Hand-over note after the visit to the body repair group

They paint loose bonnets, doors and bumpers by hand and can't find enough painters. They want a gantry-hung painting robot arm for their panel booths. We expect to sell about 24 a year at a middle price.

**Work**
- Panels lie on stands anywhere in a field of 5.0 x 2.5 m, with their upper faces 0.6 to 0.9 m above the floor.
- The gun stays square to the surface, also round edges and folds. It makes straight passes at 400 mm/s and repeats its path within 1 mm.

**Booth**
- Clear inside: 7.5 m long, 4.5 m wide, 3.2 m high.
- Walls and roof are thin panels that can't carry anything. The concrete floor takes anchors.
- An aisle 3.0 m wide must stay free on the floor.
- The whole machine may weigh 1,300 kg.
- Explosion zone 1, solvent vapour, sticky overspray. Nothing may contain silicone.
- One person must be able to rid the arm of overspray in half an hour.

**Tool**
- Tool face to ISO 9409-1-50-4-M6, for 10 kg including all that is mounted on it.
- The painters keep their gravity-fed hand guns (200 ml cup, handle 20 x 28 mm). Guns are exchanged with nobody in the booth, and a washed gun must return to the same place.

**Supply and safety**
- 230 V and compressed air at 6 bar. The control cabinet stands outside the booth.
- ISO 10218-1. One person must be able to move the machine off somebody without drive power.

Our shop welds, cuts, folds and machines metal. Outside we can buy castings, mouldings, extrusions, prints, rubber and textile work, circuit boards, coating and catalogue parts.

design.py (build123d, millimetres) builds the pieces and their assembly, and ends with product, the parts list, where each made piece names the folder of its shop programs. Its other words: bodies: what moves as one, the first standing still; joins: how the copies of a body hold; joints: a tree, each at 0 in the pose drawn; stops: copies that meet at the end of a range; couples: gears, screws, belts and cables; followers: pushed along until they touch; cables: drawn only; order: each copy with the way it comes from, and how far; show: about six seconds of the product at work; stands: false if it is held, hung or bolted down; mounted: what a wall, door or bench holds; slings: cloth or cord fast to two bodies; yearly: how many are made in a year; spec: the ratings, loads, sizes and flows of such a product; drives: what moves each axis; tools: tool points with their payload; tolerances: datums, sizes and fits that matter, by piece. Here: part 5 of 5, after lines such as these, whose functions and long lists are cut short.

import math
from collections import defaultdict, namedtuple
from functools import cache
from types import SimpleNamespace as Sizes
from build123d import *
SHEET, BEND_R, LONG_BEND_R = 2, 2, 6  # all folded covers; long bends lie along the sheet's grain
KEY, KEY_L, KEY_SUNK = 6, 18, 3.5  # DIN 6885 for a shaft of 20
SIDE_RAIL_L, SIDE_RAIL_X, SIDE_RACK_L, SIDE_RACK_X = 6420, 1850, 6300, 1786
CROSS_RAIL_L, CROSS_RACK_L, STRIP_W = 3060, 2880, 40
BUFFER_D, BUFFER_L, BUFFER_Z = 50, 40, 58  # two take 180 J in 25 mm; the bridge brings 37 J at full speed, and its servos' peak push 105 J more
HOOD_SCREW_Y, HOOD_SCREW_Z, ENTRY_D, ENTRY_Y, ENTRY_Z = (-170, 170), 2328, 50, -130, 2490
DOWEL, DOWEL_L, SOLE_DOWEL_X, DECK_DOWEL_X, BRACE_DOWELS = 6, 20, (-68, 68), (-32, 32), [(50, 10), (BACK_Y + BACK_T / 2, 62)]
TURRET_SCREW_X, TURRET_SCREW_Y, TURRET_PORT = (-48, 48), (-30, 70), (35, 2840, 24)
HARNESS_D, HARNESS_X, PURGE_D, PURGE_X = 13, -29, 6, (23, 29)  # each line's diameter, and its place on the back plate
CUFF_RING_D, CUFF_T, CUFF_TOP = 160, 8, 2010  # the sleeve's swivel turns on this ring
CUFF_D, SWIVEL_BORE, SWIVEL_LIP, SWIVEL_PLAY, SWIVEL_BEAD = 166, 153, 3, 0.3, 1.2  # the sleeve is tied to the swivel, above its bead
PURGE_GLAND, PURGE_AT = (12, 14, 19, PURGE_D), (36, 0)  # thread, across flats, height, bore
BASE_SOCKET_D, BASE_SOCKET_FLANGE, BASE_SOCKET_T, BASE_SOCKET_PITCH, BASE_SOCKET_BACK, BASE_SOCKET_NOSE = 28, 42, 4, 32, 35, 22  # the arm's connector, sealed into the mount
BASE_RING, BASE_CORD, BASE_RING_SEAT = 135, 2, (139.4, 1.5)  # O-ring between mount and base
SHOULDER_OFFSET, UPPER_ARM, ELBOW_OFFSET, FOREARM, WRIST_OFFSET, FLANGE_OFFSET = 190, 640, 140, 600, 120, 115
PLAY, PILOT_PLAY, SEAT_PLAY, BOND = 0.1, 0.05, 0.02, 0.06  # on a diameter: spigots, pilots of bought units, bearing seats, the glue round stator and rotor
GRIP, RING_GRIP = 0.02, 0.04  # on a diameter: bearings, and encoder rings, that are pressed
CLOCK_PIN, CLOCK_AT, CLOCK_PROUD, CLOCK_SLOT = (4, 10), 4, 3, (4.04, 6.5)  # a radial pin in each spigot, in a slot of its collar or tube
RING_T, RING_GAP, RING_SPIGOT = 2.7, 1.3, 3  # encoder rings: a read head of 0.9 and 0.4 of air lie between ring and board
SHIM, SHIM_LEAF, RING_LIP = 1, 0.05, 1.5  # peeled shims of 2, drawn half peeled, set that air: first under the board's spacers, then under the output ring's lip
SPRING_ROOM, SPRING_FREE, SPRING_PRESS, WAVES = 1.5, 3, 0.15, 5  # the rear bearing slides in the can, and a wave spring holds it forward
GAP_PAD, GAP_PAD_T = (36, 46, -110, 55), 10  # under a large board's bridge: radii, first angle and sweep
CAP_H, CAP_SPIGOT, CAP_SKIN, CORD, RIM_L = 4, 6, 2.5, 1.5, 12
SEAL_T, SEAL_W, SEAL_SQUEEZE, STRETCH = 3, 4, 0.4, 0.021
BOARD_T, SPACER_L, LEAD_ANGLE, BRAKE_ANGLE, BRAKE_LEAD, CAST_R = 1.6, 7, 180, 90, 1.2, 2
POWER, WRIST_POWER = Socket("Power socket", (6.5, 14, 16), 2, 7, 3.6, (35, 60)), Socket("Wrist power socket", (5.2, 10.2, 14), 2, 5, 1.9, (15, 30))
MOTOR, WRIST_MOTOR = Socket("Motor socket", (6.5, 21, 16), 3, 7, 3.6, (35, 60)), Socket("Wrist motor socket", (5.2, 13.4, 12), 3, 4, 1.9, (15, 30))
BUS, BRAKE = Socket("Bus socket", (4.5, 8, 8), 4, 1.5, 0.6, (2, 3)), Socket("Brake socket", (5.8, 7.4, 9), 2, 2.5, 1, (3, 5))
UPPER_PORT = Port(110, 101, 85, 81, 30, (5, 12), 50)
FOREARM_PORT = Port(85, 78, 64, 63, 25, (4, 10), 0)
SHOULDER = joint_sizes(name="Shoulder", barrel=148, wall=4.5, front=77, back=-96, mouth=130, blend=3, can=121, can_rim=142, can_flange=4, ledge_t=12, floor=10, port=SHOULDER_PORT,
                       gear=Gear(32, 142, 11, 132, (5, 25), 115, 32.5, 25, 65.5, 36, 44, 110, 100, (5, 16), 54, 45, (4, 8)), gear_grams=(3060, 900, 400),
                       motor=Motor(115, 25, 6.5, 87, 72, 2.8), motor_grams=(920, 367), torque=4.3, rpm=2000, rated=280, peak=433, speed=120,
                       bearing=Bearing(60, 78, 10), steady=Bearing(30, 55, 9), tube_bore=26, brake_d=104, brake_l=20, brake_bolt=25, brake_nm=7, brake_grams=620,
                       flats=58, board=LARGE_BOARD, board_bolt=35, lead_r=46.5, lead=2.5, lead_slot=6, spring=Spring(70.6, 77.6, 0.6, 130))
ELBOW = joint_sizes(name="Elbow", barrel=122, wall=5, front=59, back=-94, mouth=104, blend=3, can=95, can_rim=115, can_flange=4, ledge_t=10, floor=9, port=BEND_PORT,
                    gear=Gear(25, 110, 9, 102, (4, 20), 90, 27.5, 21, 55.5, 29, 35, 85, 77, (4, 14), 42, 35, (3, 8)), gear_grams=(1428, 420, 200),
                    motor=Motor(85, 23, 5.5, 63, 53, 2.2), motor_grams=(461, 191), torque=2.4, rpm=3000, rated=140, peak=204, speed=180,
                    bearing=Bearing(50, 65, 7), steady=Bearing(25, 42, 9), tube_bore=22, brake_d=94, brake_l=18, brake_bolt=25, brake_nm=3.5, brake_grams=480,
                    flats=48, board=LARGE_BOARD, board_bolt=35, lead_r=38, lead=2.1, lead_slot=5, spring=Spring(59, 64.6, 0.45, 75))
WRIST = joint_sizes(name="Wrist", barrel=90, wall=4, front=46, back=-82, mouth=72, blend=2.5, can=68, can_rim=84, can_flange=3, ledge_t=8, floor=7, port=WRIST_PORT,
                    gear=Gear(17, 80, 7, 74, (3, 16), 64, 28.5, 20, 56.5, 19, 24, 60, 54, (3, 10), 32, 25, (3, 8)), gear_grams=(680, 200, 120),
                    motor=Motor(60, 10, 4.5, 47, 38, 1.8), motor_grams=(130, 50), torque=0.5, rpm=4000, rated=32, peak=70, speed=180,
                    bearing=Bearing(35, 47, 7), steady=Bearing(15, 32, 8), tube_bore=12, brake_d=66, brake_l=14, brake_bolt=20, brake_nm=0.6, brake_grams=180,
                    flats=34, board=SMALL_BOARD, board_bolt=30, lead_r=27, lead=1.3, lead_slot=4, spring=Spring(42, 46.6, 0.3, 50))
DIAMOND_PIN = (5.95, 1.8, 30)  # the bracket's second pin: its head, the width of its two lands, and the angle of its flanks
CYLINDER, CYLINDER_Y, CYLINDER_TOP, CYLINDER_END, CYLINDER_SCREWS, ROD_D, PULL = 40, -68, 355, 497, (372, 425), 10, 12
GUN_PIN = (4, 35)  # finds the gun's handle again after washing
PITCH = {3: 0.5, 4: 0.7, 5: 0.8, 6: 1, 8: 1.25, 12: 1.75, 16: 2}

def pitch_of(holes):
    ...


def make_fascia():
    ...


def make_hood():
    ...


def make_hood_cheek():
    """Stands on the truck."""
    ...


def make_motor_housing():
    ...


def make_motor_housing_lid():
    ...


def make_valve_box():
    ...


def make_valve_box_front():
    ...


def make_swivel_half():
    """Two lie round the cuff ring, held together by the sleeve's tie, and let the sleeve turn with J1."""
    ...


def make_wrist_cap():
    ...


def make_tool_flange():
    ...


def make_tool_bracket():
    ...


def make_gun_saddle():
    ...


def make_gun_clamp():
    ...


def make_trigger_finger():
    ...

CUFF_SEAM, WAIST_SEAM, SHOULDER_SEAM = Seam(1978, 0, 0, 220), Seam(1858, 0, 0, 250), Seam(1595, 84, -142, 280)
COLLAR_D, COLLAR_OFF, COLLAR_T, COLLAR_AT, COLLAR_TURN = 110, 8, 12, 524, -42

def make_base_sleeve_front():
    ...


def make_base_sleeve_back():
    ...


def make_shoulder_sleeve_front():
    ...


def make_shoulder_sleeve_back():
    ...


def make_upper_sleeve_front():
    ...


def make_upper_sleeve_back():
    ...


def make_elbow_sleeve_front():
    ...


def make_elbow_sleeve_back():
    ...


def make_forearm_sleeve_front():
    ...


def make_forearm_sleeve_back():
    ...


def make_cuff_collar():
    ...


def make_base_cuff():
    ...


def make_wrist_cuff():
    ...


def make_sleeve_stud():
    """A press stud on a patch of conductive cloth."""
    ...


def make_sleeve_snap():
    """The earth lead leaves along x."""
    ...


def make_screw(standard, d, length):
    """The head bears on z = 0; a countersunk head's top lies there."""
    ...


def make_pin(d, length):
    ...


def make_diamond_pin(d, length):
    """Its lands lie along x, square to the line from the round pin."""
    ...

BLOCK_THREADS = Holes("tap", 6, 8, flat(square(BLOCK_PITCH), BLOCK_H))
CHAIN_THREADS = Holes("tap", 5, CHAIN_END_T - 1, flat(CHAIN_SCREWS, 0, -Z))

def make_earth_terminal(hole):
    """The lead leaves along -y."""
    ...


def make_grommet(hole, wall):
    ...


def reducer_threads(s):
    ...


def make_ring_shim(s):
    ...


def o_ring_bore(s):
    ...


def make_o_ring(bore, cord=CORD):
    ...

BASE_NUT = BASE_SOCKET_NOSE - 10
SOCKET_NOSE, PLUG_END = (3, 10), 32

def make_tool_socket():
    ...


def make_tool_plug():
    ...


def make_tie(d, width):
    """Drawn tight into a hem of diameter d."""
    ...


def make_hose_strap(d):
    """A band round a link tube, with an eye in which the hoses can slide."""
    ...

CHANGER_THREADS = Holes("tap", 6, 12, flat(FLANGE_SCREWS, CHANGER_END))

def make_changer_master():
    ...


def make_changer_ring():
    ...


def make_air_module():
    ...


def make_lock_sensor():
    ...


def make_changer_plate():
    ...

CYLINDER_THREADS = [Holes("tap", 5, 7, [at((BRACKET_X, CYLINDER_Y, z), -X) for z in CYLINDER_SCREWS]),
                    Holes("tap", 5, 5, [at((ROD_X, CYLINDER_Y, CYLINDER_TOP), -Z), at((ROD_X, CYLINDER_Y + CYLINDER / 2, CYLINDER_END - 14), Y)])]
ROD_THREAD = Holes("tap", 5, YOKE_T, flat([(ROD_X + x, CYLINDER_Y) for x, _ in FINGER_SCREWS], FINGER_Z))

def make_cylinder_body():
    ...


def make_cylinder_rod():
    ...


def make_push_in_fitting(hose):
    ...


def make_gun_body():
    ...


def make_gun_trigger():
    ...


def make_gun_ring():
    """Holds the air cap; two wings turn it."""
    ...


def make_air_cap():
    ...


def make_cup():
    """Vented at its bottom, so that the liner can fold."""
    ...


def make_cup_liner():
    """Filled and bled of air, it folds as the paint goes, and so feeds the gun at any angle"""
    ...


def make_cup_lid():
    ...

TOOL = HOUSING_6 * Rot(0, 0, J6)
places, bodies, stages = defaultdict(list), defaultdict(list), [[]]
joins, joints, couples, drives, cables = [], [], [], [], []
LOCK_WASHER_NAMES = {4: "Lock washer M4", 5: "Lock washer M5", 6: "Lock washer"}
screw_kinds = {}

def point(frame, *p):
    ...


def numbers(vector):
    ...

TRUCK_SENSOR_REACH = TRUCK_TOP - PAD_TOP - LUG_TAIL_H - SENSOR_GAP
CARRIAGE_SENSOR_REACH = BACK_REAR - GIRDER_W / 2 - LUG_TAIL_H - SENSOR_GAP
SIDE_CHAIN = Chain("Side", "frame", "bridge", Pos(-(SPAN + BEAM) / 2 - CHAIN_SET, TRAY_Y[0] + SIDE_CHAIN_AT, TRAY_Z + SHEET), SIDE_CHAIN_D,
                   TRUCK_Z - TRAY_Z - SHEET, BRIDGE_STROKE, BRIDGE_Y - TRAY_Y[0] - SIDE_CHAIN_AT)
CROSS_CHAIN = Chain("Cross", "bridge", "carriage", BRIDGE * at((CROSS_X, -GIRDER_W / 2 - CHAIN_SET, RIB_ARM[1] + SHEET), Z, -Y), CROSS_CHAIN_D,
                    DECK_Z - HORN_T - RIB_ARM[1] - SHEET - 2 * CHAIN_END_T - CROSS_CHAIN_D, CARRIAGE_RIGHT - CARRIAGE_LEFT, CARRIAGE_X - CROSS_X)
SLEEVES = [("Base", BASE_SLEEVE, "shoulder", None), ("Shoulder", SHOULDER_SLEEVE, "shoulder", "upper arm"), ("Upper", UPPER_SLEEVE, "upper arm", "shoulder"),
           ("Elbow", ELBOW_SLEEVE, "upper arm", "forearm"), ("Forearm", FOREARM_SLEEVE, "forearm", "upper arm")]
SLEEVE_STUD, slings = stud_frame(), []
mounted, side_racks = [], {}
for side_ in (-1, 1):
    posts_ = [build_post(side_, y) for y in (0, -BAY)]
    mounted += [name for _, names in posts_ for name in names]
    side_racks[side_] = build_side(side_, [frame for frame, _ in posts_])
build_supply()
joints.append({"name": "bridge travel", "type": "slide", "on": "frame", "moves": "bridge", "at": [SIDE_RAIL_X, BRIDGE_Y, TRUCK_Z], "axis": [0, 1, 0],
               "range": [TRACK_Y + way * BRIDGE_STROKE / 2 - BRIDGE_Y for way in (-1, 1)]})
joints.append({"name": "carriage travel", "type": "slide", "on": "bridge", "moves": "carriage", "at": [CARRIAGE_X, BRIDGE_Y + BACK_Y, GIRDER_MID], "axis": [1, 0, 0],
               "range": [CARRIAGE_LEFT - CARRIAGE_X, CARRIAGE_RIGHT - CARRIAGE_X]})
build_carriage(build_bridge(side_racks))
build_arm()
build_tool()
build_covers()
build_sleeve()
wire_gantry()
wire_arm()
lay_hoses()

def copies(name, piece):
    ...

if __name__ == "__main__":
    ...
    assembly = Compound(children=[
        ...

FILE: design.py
        *copies("Wrist ring shim", make_ring_shim(WRIST)),  # Wrist ring shim
        *copies("Wrist cap", make_wrist_cap()),  # Wrist cap
        *copies("Wrist O-ring", make_o_ring(o_ring_bore(WRIST))),  # Wrist O-ring
        *copies("Tool flange", make_tool_flange()),  # Tool flange
        *copies("Tool socket", make_tool_socket()),  # Tool socket
        *copies("Tool plug", make_tool_plug()),  # Tool plug
        *copies("Purge fitting", make_push_in_fitting(PURGE_D)),  # Purge fitting
        *copies("Changer master", make_changer_master()),  # Changer master
        *copies("Changer ring", make_changer_ring()),  # Changer ring
        *copies("Air module", make_air_module()),  # Air module
        *copies("Lock sensor", make_lock_sensor()),  # Lock sensor
        *copies("Flange pin", make_pin(6, 12)),  # Flange pin
        *copies("Diamond pin", make_diamond_pin(6, 12)),  # Diamond pin
        *copies("Changer plate", make_changer_plate()),  # Changer plate
        *copies("Tool bracket", make_tool_bracket()),  # Tool bracket
        *copies("Trigger cylinder", make_cylinder_body()),  # Trigger cylinder
        *copies("Trigger rod", make_cylinder_rod()),  # Trigger rod
        *copies("Push-in fitting", make_push_in_fitting(4)),  # Push-in fitting
        *copies("Gun saddle", make_gun_saddle()),  # Gun saddle
        *copies("Spray gun", make_gun_body()),  # Spray gun
        *copies("Air cap ring", make_gun_ring()),  # Air cap ring
        *copies("Air cap", make_air_cap()),  # Air cap
        *copies("Cup lid", make_cup_lid()),  # Cup lid
        *copies("Paint cup", make_cup()),  # Paint cup
        *copies("Cup liner", make_cup_liner()),  # Cup liner
        *copies("Gun trigger", make_gun_trigger()),  # Gun trigger
        *copies("Gun clamp", make_gun_clamp()),  # Gun clamp
        *copies("Gun pin", make_pin(*GUN_PIN)),  # Gun pin
        *copies("Gun earth terminal", make_earth_terminal(5.3)),  # Gun earth terminal
        *copies("Trigger finger", make_trigger_finger()),  # Trigger finger
        *copies("Motor housing", make_motor_housing()),  # Motor housing
        *copies("Motor housing lid", make_motor_housing_lid()),  # Motor housing lid
        *copies("Small grommet", make_grommet(TURRET_PORT[2], SHEET)),  # Small grommet
        *copies("Valve box", make_valve_box()),  # Valve box
        *copies("Valve box front", make_valve_box_front()),  # Valve box front
        *copies("Hood", make_hood()),  # Hood
        *copies("Hood cheek", make_hood_cheek()),  # Hood cheek
        *copies("Grommet", make_grommet(ENTRY_D, SHEET)),  # Grommet
        *copies("Fascia", make_fascia()),  # Fascia
        *copies("Base sleeve front", make_base_sleeve_front()),  # Base sleeve front
        *copies("Base sleeve back", make_base_sleeve_back()),  # Base sleeve back
        *copies("Shoulder sleeve front", make_shoulder_sleeve_front()),  # Shoulder sleeve front
        *copies("Shoulder sleeve back", make_shoulder_sleeve_back()),  # Shoulder sleeve back
        *copies("Upper sleeve front", make_upper_sleeve_front()),  # Upper sleeve front
        *copies("Upper sleeve back", make_upper_sleeve_back()),  # Upper sleeve back
        *copies("Elbow sleeve front", make_elbow_sleeve_front()),  # Elbow sleeve front
        *copies("Elbow sleeve back", make_elbow_sleeve_back()),  # Elbow sleeve back
        *copies("Forearm sleeve front", make_forearm_sleeve_front()),  # Forearm sleeve front
        *copies("Forearm sleeve back", make_forearm_sleeve_back()),  # Forearm sleeve back
        *copies("Base cuff", make_base_cuff()),  # Base cuff
        *copies("Sleeve stud", make_sleeve_stud()),  # Sleeve stud
        *copies("Sleeve snap", make_sleeve_snap()),  # Sleeve snap
        *copies("Cuff tie", make_tie(CUFF_D, CUFF_T)),  # Cuff tie
        *copies("Swivel half", make_swivel_half()),  # Swivel half
        *copies("Cuff collar", make_cuff_collar()),  # Cuff collar
        *copies("Wrist cuff", make_wrist_cuff()),  # Wrist cuff
        *copies("Wrist tie", make_tie(COLLAR_D, COLLAR_T)),  # Wrist tie
        *copies("Upper hose strap", make_hose_strap(UPPER_PORT.neck)),  # Upper hose strap
        *copies("Forearm hose strap", make_hose_strap(FOREARM_PORT.neck)),  # Forearm hose strap
        *copies("Countersunk screw M3x10", make_screw("ISO10642", 3, 10)),  # Countersunk screw M3x10
        *copies("Countersunk screw M4x10", make_screw("ISO10642", 4, 10)),  # Countersunk screw M4x10
        *copies("Countersunk screw M5x12", make_screw("ISO10642", 5, 12)),  # Countersunk screw M5x12
        *copies("Bolt M12x25", make_screw("ISO4017", 12, 25)),  # Bolt M12x25
        *copies("Bolt M12x60", make_screw("ISO4017", 12, 60)),  # Bolt M12x60
        *copies("Cap screw M3x8", make_screw("ISO4762", 3, 8)),  # Cap screw M3x8
        *copies("Cap screw M3x10", make_screw("ISO4762", 3, 10)),  # Cap screw M3x10
        *copies("Cap screw M3x16", make_screw("ISO4762", 3, 16)),  # Cap screw M3x16
        *copies("Cap screw M3x20", make_screw("ISO4762", 3, 20)),  # Cap screw M3x20
        *copies("Cap screw M3x25", make_screw("ISO4762", 3, 25)),  # Cap screw M3x25
        *copies("Cap screw M3x30", make_screw("ISO4762", 3, 30)),  # Cap screw M3x30
        *copies("Cap screw M3x35", make_screw("ISO4762", 3, 35)),  # Cap screw M3x35
        *copies("Cap screw M4x8", make_screw("ISO4762", 4, 8)),  # Cap screw M4x8
        *copies("Cap screw M4x10", make_screw("ISO4762", 4, 10)),  # Cap screw M4x10
        *copies("Cap screw M4x14", make_screw("ISO4762", 4, 14)),  # Cap screw M4x14
        *copies("Cap screw M4x20", make_screw("ISO4762", 4, 20)),  # Cap screw M4x20
        *copies("Cap screw M4x35", make_screw("ISO4762", 4, 35)),  # Cap screw M4x35
        *copies("Cap screw M5x12", make_screw("ISO4762", 5, 12)),  # Cap screw M5x12
        *copies("Cap screw M5x14", make_screw("ISO4762", 5, 14)),  # Cap screw M5x14
        *copies("Cap screw M5x16", make_screw("ISO4762", 5, 16)),  # Cap screw M5x16
        *copies("Cap screw M5x25", make_screw("ISO4762", 5, 25)),  # Cap screw M5x25
        *copies("Cap screw M5x60", make_screw("ISO4762", 5, 60)),  # Cap screw M5x60
        *copies("Cap screw M6x10", make_screw("ISO4762", 6, 10)),  # Cap screw M6x10
        *copies("Cap screw M6x16", make_screw("ISO4762", 6, 16)),  # Cap screw M6x16
        *copies("Cap screw M6x20", make_screw("ISO4762", 6, 20)),  # Cap screw M6x20
        *copies("Cap screw M6x25", make_screw("ISO4762", 6, 25)),  # Cap screw M6x25
        *copies("Cap screw M6x35", make_screw("ISO4762", 6, 35)),  # Cap screw M6x35
        *copies("Cap screw M8x25", make_screw("ISO4762", 8, 25)),  # Cap screw M8x25
        *copies("Cap screw M8x35", make_screw("ISO4762", 8, 35)),  # Cap screw M8x35
        *copies("Cap screw M12x30", make_screw("ISO4762", 12, 30)),  # Cap screw M12x30
        *copies("Button screw M4x8", make_screw("ISO7380", 4, 8)),  # Button screw M4x8
        *copies("Button screw M5x8", make_screw("ISO7380", 5, 8)),  # Button screw M5x8
        *copies("Button screw M5x10", make_screw("ISO7380", 5, 10)),  # Button screw M5x10
        *copies("Button screw M6x10", make_screw("ISO7380", 6, 10)),  # Button screw M6x10
    ])


# ---- What each piece is
def made(material, finish, *names):
    return {name: {"folder": name.lower().replace(" ", "_"), "material": material, "finish": finish} for name in names}


def bought(what, material, finish, grams, *tapped):
    threads = [{"male": False, "d": h.d, "pitch": pitch_of(h), "from": numbers(p.position), "to": numbers(point(p, 0, 0, -h.depth))} for h in tapped for p in h.places]
    return {"bought": what, "material": material, "finish": finish, "grams": grams, **({"threads": threads} if threads else {})}


def stud(d, pitch, length):
    return {"threads": [{"male": True, "d": d, "pitch": pitch, "from": [0, 0, 0], "to": [0, 0, -length]}]}


def joint_pieces(s):
    g, m, part = s.gear, s.motor, s.name + " "
    gear = f"strain wave reducer, high-torque hollow unit {g.size}, 100 to 1, bore {g.bore}, with crossed roller bearing, {s.peak} N m peak"
    motor = f"frameless torque motor {m.od} x {m.stack}, bore {m.bore}, {s.torque} N m, wound for {s.rpm} rpm at 48 V"
    brake = f"hollow-shaft spring-applied brake {s.brake_nm} N m, 24 V, {s.brake_d} x {s.brake_l}, floating disc for {s.flats} across flats, open lead slot"
    entries = {
        "reducer housing": bought(gear, "alloy steel", "grey steel", s.gear_grams[0]),
        "reducer output": bought(gear, "bearing steel", "bright steel", s.gear_grams[1], reducer_threads(s)[0]),
        "wave generator": bought(gear, "alloy steel", "bright steel", s.gear_grams[2], reducer_threads(s)[1]),
        "stator": bought(motor, "laminated silicon steel, copper", "copper", s.motor_grams[0]),
        "rotor": bought(motor, "steel ring with neodymium magnets", "nickel", s.motor_grams[1]),
        "brake": bought(brake, "steel", "blackened steel", round(0.85 * s.brake_grams)),
        "brake disc": bought(brake, "steel with friction linings", "bright steel", round(0.15 * s.brake_grams)),
        "motor encoder ring": bought(f"multipole nonius encoder disc {s.board.rings[0]}, two axial tracks, master of {s.board.tracks[0].pairs} pole pairs {s.board.tracks[0].pole} wide, on a steel hub ground to h5, {RING_GRIP} tight in a bore of {s.steady.od}", "steel with a magnetic face", "black", round(s.board.rings[0] ** 2 / 100)),
        "output encoder ring": bought(f"multipole nonius encoder disc {s.board.rings[1]}, two axial tracks, master of {s.board.tracks[1].pairs} pole pairs {s.board.tracks[1].pole} wide, on a lipped steel hub ground to H5, {RING_GRIP} tight on a shaft of {s.steady.d} with a flat", "steel with a magnetic face", "black", round(s.board.rings[1] ** 2 / 80)),
        "ring shim": bought(f"laminated shim ring {s.tube_bore} x {2 * s.liner_flat:g} x {2 * SHIM}, peeled in leaves of {SHIM_LEAF}", "stainless steel 304", "stainless steel", round(s.tube_bore / 30, 1)),
        "wave spring": {**bought(f"wave spring washer for a bearing of {s.bearing.od}, {s.spring.od} x {s.spring.bore} x {s.spring.t}, free height {SPRING_FREE}, {s.spring.newtons} N at {SPRING_ROOM}",
                                 "spring steel", "blackened steel", round((s.spring.od ** 2 - s.spring.bore ** 2) * s.spring.t / 160, 1)), "flexible": True},
        "gap seal": bought(f"axial lip seal ring {s.seal_bore} x {s.collar + 1} x {SEAL_T + SEAL_SQUEEZE}", "rubber FKM", "black rubber", round(s.collar / 20)),
        "O-ring": {"bought": f"ORING {o_ring_bore(s)}x{CORD}", "material": "rubber FKM", "finish": "black rubber"}}
    for use, b in (("rear", s.bearing), ("liner", s.steady)):
        for ring in ("inner", "outer"):
            entries[f"{use} bearing {ring} ring"] = bought(f"thin section ball bearing {b.d} x {b.od} x {b.width}, sealed", "bearing steel", "ground steel", round((b.od ** 2 - b.d ** 2) * b.width / 480))
    return {**{part + name: entry for name, entry in entries.items()}, **made(ALUMINIUM, ANODISED, part + "can", part + "collar", part + "liner"),
            **made(ALUMINIUM, "#8b8d8f anodised aluminium", part + "cap"), **made("steel C45", "blackened steel", part + "rotor shaft")}


STEEL, ALUMINIUM, WHITE, ANODISED, GREY = "mild steel S235", "aluminium 6061-T6", "#e6e7e6 paint", "anodised aluminium", "#77797b paint"
GUIDE, RACK = "profile rail and carriage 25, standard, 26.5 kN, with self-adhesive cover strip and double wipers", "rack and pinion set, module 2, straight, 30 teeth, hardened and ground"
BIG, SMALL = (f"flameproof AC servo motor {watts} W 230 V, Ex db IIB T4 for zone 1, with brake, absolute encoder and planetary gearbox 10 to 1" for watts in (750, 400))
CHANGER = "double-acting pneumatic robot tool changer, ISO 9409-1-50-4-M6, stays locked without air, with air module, earth contact, and NAMUR sensors for lock and tool"
GUN = "gravity-fed spray gun, nozzle 1.3, with vented 200 ml cup and collapsible liner"
PULLER, SENSOR = "guided two-stage pulling air cylinder 20 x 6 + 6, spring return, with yoke plate on two guide rods", "inductive proximity sensor M12 x 1, NAMUR, Ex ia for zone 1, 4 mm"
NOSE_THREAD = {"d": 8, "pitch": 1, "from": [0, 0, SOCKET_NOSE[0]], "to": [0, 0, SOCKET_NOSE[1]]}
CONNECTOR = f"keyed circular connector M{BASE_SOCKET_D} x 1, Ex eb, IP68, gas-tight flange socket with gasket and angled plug, 2 poles of 50 A, leading earth, 4 signal poles of 3 A"
NUT_THREAD = {"d": BASE_SOCKET_D, "pitch": 1, "from": [0, 0, BASE_NUT], "to": [0, 0, BASE_SOCKET_NOSE]}
PENDANT = "hand-held pendant, zone 1, with key switch for eight axes, hold-to-run button 24 V 2 A, magnet holder and coiled lead of 8 m"
SNAP_LEAD = "earthing lead of 1.5 mm2, 400 long, with a press stud on a conductive sew-on patch"
STATION = "emergency stop button in a yellow box, zone 1, two channels, 24 V 2 A"

product = {
    "name": "Gantry-hung panel painting robot",
    "yearly": 24,
    "pieces": {
        **made(STEEL, WHITE, "Post", "Supply post", "Front post", "Foot plate", "Head plate", "Long gusset", "Short gusset", "Left beam", "Right beam", "Beam seat", "Beam nose", "Beam tail", "Beam chin", "Chin cheek",
               "Nose cap", "Tail cap", "End plate", "Rail pad", "Stop lug", "Girder", "Stool", "Truck", "Striker", "Rail strip", "Rack strip", "Fascia rib",
               "Column", "Column disc", "Column fin", "Cuff ring", "Arm mount"),
        **made("aluminium 5052-H32", WHITE, "Fascia", "Beam cover", "Nose cover", "Tail cover", "Cable tray", "Hood", "Hood cheek", "Motor housing", "Motor housing lid", "Valve box", "Valve box front"),
        **made(ALUMINIUM, "#1c1c1e anodised aluminium", "Sole plate", "Gun saddle"),
        **made("aluminium 5052-H32", "#1c1c1e anodised aluminium", "Tool bracket"),
        **made(ALUMINIUM, WHITE, "Back plate", "Brace", "Tool flange"),
        **made(ALUMINIUM, ANODISED, "Deck", "Cable horn", "Hose comb", "Arm base", "Upper arm tube", "Forearm tube"),
        **made("stainless steel 304", "stainless steel", "Trigger finger", "Gun clamp"),
        **made("PA12", "#575452 plastic", "Swivel half"),
        **made("rubber EPDM", "black rubber", "Cuff collar"),
        **made("aluminium A356", GREY, "Base housing", "Shoulder housing", "Elbow housing", "Wrist housing", "Elbow bend"),
        **made("FR4", "green", "Large drive board", "Small drive board"),
        **made("fabric", "#575452 fabric", *(f"{name} sleeve {half}" for name, *_ in SLEEVES for half in ("front", "back"))),
        **joint_pieces(SHOULDER), **joint_pieces(ELBOW), **joint_pieces(WRIST),
        "Side rail": bought(GUIDE, "bearing steel", "ground steel", round(3.2 * SIDE_RAIL_L)),
        "Cross rail": bought(GUIDE, "bearing steel", "ground steel", round(3.2 * CROSS_RAIL_L)),
        "Side rail cover": bought(GUIDE, "stainless spring steel 301", "stainless steel", round(0.035 * SIDE_RAIL_L)),
        "Cross rail cover": bought(GUIDE, "stainless spring steel 301", "stainless steel", round(0.035 * CROSS_RAIL_L)),
        "Side guide block": bought(GUIDE, "bearing steel", "ground steel", 510, BLOCK_THREADS),
        "Cross guide block": bought(GUIDE, "bearing steel", "ground steel", 510, BLOCK_THREADS),
        "Side rack": bought(RACK, "steel C45", "blackened steel", round(4.1 * SIDE_RACK_L)),
        "Cross rack": bought(RACK, "steel C45", "blackened steel", round(4.1 * CROSS_RACK_L)),
        "Pinion": bought(RACK, "case-hardening steel 16MnCr5", "blackened steel", 390),
        "Key": bought(f"parallel key DIN 6885 B {KEY} x {KEY} x {KEY_L}", "steel C45", "bright steel", 5),
        "Bridge servo": bought(BIG, "aluminium and steel", "black paint", 7800),
        "Bridge servo output": bought(BIG, "alloy steel", "bright steel", 600),
        "Carriage servo": bought(SMALL, "aluminium and steel", "black paint", 4900),
        "Carriage servo output": bought(SMALL, "alloy steel", "bright steel", 600),
        "Buffer": {**bought(f"polyester elastomer buffer {BUFFER_D} x {BUFFER_L}, 90 J in 25 mm, M8 stud", "rubber", "black rubber", 75), **stud(8, PITCH[8], 14)},
        "Bridge limit sensor": {**bought(SENSOR, "nickel-plated brass", "nickel", 35), **stud(12, 1, TRUCK_SENSOR_REACH)},
        "Carriage limit sensor": {**bought(SENSOR, "nickel-plated brass", "nickel", 35), **stud(12, 1, CARRIAGE_SENSOR_REACH)},
        **{chain.name + " chain end": bought(f"end bracket with strain relief and brass inserts for a closed, self-supporting energy chain of {chain.d}", "conductive PA6", "black plastic", 2 * chain.d, CHAIN_THREADS) for chain in (SIDE_CHAIN, CROSS_CHAIN)},
        "Floor anchor": bought("bonded floor anchor M16 x 190 with nut and washer", "steel", "zinc steel", 110),
        "Earth terminal": bought("cable lug with a ring for M6, for an earth lead of 6 mm2", "copper, tinned", "tin", 2),
        **{name: bought(f"toothed lock washer for M{d}, outer teeth", "spring steel", "zinc steel", round(d ** 3 / 540, 1)) for d, name in LOCK_WASHER_NAMES.items()},
        "Thick washer": bought("thick washer DIN 7349 M6", "steel", "zinc steel", 5),
        "Washer": {"bought": "ISO7089 12", "finish": "blackened steel"},
        "Lock nut": {"bought": "ISO4032 M12", "finish": "blackened steel"},
        "Dowel": {"bought": f"ISO2338 {DOWEL}x{DOWEL_L}"},
        "Target": bought("self-adhesive reflector target for calibration, 24 x 24", "PC", "#5a1e28 plastic", 5),
        "Grommet": bought("slit rubber grommet for a hole of 50 in sheet of 2", "rubber EPDM", "black rubber", 9),
        "Small grommet": bought("slit rubber grommet for a hole of 24 in sheet of 2", "rubber EPDM", "black rubber", 3),
        "Column grommet": bought("rubber grommet for a hole of 32 in a wall of 5", "rubber EPDM", "black rubber", 6),
        "Valve island": bought("valve island 24 V, Ex mb [ia] for zone 1, with bus node, three 3/2 solenoid valves, a bistable 5/2 valve, dump valve, regulator, purge unit with pressure and flow switch, and four NAMUR inputs", "aluminium", "anodised aluminium", 1800),
        "Connector box": bought("terminal box Ex eb for zone 1, IP66, with Ex de socket and air coupling", "aluminium", "light grey paint", 1900),
        "Stop station": bought(STATION, "PC", "yellow plastic", 150),
        "Stop button": bought(STATION, "PC", "red plastic", 30),
        "Release pendant": bought(PENDANT, "conductive PA6-GF30", "dark grey plastic", 480),
        "Release button": bought(PENDANT, "PC", "blue plastic", 10),
        "Base pin": {"bought": "ISO2338 8x20"},
        "Flange pin": {"bought": "ISO2338 6x12"},
        "Diamond pin": bought(f"diamond locating pin, shank 6 m6, head {DIAMOND_PIN[0]}, 12 long", "alloy steel", "bright steel", 2.2),
        "Board shim": bought(f"laminated shim ring 3.2 x 6 x {2 * SHIM}, peeled in leaves of {SHIM_LEAF}", "stainless steel 304", "stainless steel", 0.2),
        "Board spacer": bought(f"spacer sleeve 3.2 x 6 x {SPACER_L}", "brass", "nickel", 1),
        **{s.name: bought(f"keyed {s.poles}-pole board socket with plug, pitch {s.pitch}, 100 V, {s.amps[0]} A a pole, {s.amps[1]} A peak", "PA6-GF30 V0", finish, round(math.prod(s.size) / 220))
           for s, finish in ((POWER, "yellow plastic"), (WRIST_POWER, "yellow plastic"), (MOTOR, "black plastic"), (WRIST_MOTOR, "black plastic"), (BUS, "white plastic"), (BRAKE, "white plastic"))},
        "Gap pad": bought(f"self-adhesive thermal gap pad, free of silicone, 3 W/mK, {GAP_PAD_T} thick", "rubber", "grey rubber", 10),
        "Clocking pin": {"bought": "ISO2338 {}x{}".format(*CLOCK_PIN)},
        "Gun pin": {"bought": "ISO2338 {}x{}".format(*GUN_PIN)},
        "Base O-ring": {"bought": f"ORING {BASE_RING}x{BASE_CORD}", "material": "rubber FKM", "finish": "black rubber"},
        "Purge gland": {**bought(f"sealing gland M{PURGE_GLAND[0]} x 1.5, Ex eb, IP68, for a line of {PURGE_D}", "nickel-plated brass", "nickel", 24), **stud(PURGE_GLAND[0], 1.5, 7)},
        "Base socket": {**bought(CONNECTOR, "nickel-plated zinc", "nickel", 130), "threads": [{"male": True, **NUT_THREAD}]},
        "Base plug": {**bought(CONNECTOR, "nickel-plated zinc", "nickel", 150), "threads": [{"male": False, **NUT_THREAD}]},
        "Purge fitting": {**bought("straight M5 push fitting for a hose of 6", "nickel-plated brass", "nickel", 6), **stud(5, PITCH[5], 4)},
        "Tool socket": {**bought("sealed screw-in socket M8 x 1, three poles, earthed shell", "nickel-plated brass", "nickel", 7), "threads": [*stud(8, 1, 14)["threads"], {"male": True, **NOSE_THREAD}]},
        "Tool plug": {**bought("moulded M8 x 1 plug with a yellow earth lead of 1.5 mm2", "nickel-plated brass, PUR", "yellow plastic", 6), "threads": [{"male": False, **NOSE_THREAD}]},
        **{name: bought("cable lug with a ring for M5, for an earth lead of 1.5 mm2", "copper, tinned", "tin", 2) for name in ("Gun earth terminal", "Sleeve earth terminal")},
        "Cuff tie": bought("cable tie 580 x 5, releasable", "PA6", "#575452 plastic", 5),
        "Wrist tie": bought("cable tie 380 x 5, releasable", "PA6", "#575452 plastic", 3),
        "Base cuff": bought(f"elastic antistatic cuff for robot covers, {CUFF_SEAM.d} to {CUFF_D}", "fabric", "#575452 fabric", 15),
        "Sleeve stud": bought(SNAP_LEAD, "fabric", "#575452 fabric", 1),
        "Sleeve snap": bought(SNAP_LEAD, "nickel-plated brass", "nickel", 3),
        "Wrist cuff": bought("elastic antistatic cuff for robot covers, 170 to 110", "fabric", "#575452 fabric", 15),
        "Upper hose strap": bought("hook and loop strap with a hose eye, for a tube of 110", "fabric", "black fabric", 9),
        "Forearm hose strap": bought("hook and loop strap with a hose eye, for a tube of 85", "fabric", "black fabric", 7),
        "Changer master": bought(CHANGER, "aluminium", "aluminium", 380),
        "Changer ring": bought(CHANGER, "aluminium", "#d4502a anodised aluminium", 70),
        "Air module": bought(CHANGER, "aluminium", "black", 60),
        "Lock sensor": bought(CHANGER, "aluminium", "black", 12),
        "Changer plate": bought(CHANGER, "aluminium", "aluminium", 220, CHANGER_THREADS),
        "Trigger cylinder": bought(PULLER, "aluminium", "#cfc8c4 anodised aluminium", 360, *CYLINDER_THREADS),
        "Trigger rod": bought(PULLER, "stainless steel 304", "bright steel", 130, ROD_THREAD),
        "Push-in fitting": {**bought("straight M5 push fitting for a hose of 4", "nickel-plated brass", "#2c3f8f plastic", 4), **stud(5, PITCH[5], 4)},
        "Spray gun": bought(GUN, "aluminium", "chrome", 400),
        "Gun trigger": bought(GUN, "stainless steel 304", "chrome", 25),
        "Air cap ring": bought(GUN, "aluminium", "#b5ac55 anodised aluminium", 25),
        "Air cap": bought(GUN, "aluminium", "#23262e anodised aluminium", 40),
        "Cup lid": bought(GUN, "PP", "black plastic", 15),
        "Paint cup": bought(GUN, "PP", "#8e9092 plastic", 20),
        "Cup liner": bought(GUN, "LDPE", "clear", 5),
        **{name: {"bought": f"{standard} M{d}x{length}", "finish": "blackened steel" if standard in ("ISO4762", "ISO4017") else "zinc steel"} for name, (standard, d, length) in screw_kinds.items()},
    },
    "bodies": dict(bodies),
    "joins": joins,
    "joints": joints,
    "couples": couples,
    "followers": [{"joint": "trigger", "between": ["Gun trigger-1", "Trigger finger-1"], "toward": -1}],
    "stops": [{"joint": "bridge travel", "at": joints[0]["range"][0], "between": ["Striker-1", "Buffer-1"]}, {"joint": "bridge travel", "at": joints[0]["range"][1], "between": ["Striker-2", "Buffer-2"]},
              {"joint": "carriage travel", "at": joints[1]["range"][0], "between": ["Back plate-1", "Buffer-5"]}, {"joint": "carriage travel", "at": joints[1]["range"][1], "between": ["Back plate-1", "Buffer-6"]}],
    "drives": drives,
    # The rated load includes changer and gun, 3 kg; stretched out level with all 10 kg on top of them, J2 and J3 go over their rated torque but stay under their peak
    "tools": [{"on": "Tool flange-1", "at": numbers(point(TOOL, 0, 0, FLANGE_OFFSET)), "payload_kg": 10}],
    "slings": slings,
    # The booth is zone 1. The cabinet stands outside it, with main switch, fuses, contactors, braking shunt, purge relay and sensor barriers; its lines end at the connector box.
    # Servos, sensors, valve island, box and stop button are bought for the zone. The arm is pressurised (Ex pxb): air enters by a gland in the mount, passes all six joints,
    #   and returns from the tool flange to the island's flow and pressure switch. The 48 V contactors close only after five changes of air, and open when the pressure falls.
    #   Each motor's can is vented before and behind its windings, and each rotor shaft into its liner.
    # 230 V, fuse of 10 A: three servo amplifiers with overload trip and safe torque off. One hybrid cable of 12 to each gantry servo: phases and earth 4 x 1.5 mm2 (14 A peak), brake 24 V, encoder.
    # 48 V, 1.5 kW, breaker of 32 A (48 A for three seconds), through the stop contactors; the braking shunt lies on the arm's side of them. J1 or J2 at rated torque and full speed takes 21 A;
    #   the controller keeps the sum of the six axes within the supply. A cable of 13 (2 x 6 mm2, CAN pair, release core, screen) ends in the base socket; from its plug two ETFE cores of 4 mm2 and the bus lead
    #   go from board to board. A fuse of 15 A on J3's board feeds the wrist through 1.5 mm2. Each board drives its motor (three leads; peak 31 A at J1 and J2, 22 A at J3, 11 A at the wrist),
    #   lifts its brake with 24 V and holds it with 12 V (red and blue lead), and reads both encoder rings. No power leaves the arm: the last bus lead ends in its end resistor, inside the tool flange.
    # 24 V, fuse of 3 A: valve island (grey cable of 6), which also reads the carriage's two limit sensors and the changer's two (a grey cable of 4 among the hoses);
    #   the bridge's two limit sensors go to barriers in the cabinet (a grey cable of 4 each).
    # Stop button, the cabinet's own button and the booth's door switches: two channels (grey cable of 6) open the contactors, the amplifiers' safe inputs and the valves' 24 V.
    #   All brakes close, the dump valve vents the gun's and the trigger's air, and the gun shuts; purge and changer lock stay on.
    # Rescue, 24 V from a battery in the cabinet, fuse of 2 A, past contactors, door switches and purge relay: the pendant (grey cable of 8) frees one axis at a time, so that one person can move it (ISO 10218-1, 5.13).
    #   Its key picks the axis and shuts off the gun's air; its button carries the current, and the brake closes when it is let go. A gantry brake gets it by its servo's cable. The arm gets it by the release core,
    #   with the 0 V core as return: on each board a diode takes it to brake and controller but not to the bridge, and the board called on the bus lifts its brake and shorts its motor, so that the link sinks slowly.
    # Earth: each post by its own screw; bridge and carriage by their servos' cables; every cover and tray by all its screws, with toothed washers on bare metal and bare threads.
    #   The base connector's earth pole takes the screen. The bus lead's screen has a pole in each socket, and each board joins it to its joint by a plated screw hole;
    #   from the tool socket it goes by the yellow lead, the changer's contact and a lead with a ring lug to the gun's bare clamp.
    #   The sleeve's cloth and thread conduct; a lead goes from its press stud across the swivel to a lug on the column.
    # Air, 6 bar: a hose of 10 to the valve island; from there a hose of 8 for the gun, four of 4 for the trigger's two stages and the changer's lock and unlock, and two of 6 for the purge.
    #   The changer opens only by air on its unlock line, which the controller gives only with the gun in its stand; the arm moves on only when the sensors say locked.
    # The gantry cables' plugs, the cable ties, and the hoses' fittings at valve island and changer aren't drawn
    "cables": cables,
    "order": stages[0],
    "show": [{"move": {"bridge travel": 300, "carriage travel": -250, "J2": -8, "J3": -14, "J4": -22}, "seconds": 1.2},
             {"move": {"trigger pull": PULL}, "seconds": 0.2},
             {"move": {"carriage travel": 1150, "J6": 25}, "seconds": 1.5},
             {"move": {"bridge travel": -200, "J1": 20, "J5": 15}, "seconds": 0.7},
             {"move": {"carriage travel": 100, "J1": -15, "J5": -15, "J6": -25}, "seconds": 1.3},
             {"move": {"trigger pull": 0}, "seconds": 0.2},
             {"move": {name: 0 for name in ("bridge travel", "carriage travel", "J1", "J2", "J3", "J4", "J5", "J6")}, "seconds": 1.2}],
    # The carriage's plates are screwed together and squared, and their dowel holes are then reamed through both. Each liner's end is the seat of an encoder ring
    "tolerances": {"together": [["Sole plate", "Back plate"], ["Deck", "Back plate"], ["Brace", "Back plate"], ["Brace", "Sole plate"]],
                   **{s.name + " liner": {"features": [{"at": numbers((0, (SEAT_PLAY - s.steady.d) / 2, s.tube_end + RING_T)), "size": "h7"}]} for s in (SHOULDER, ELBOW, WRIST)}},
    "stands": False,
    "mounted": mounted,
    "spec": {"grams": 1000000, "volts": 230, "mates": [["Tool flange-1", "PCD 50"]]},
}
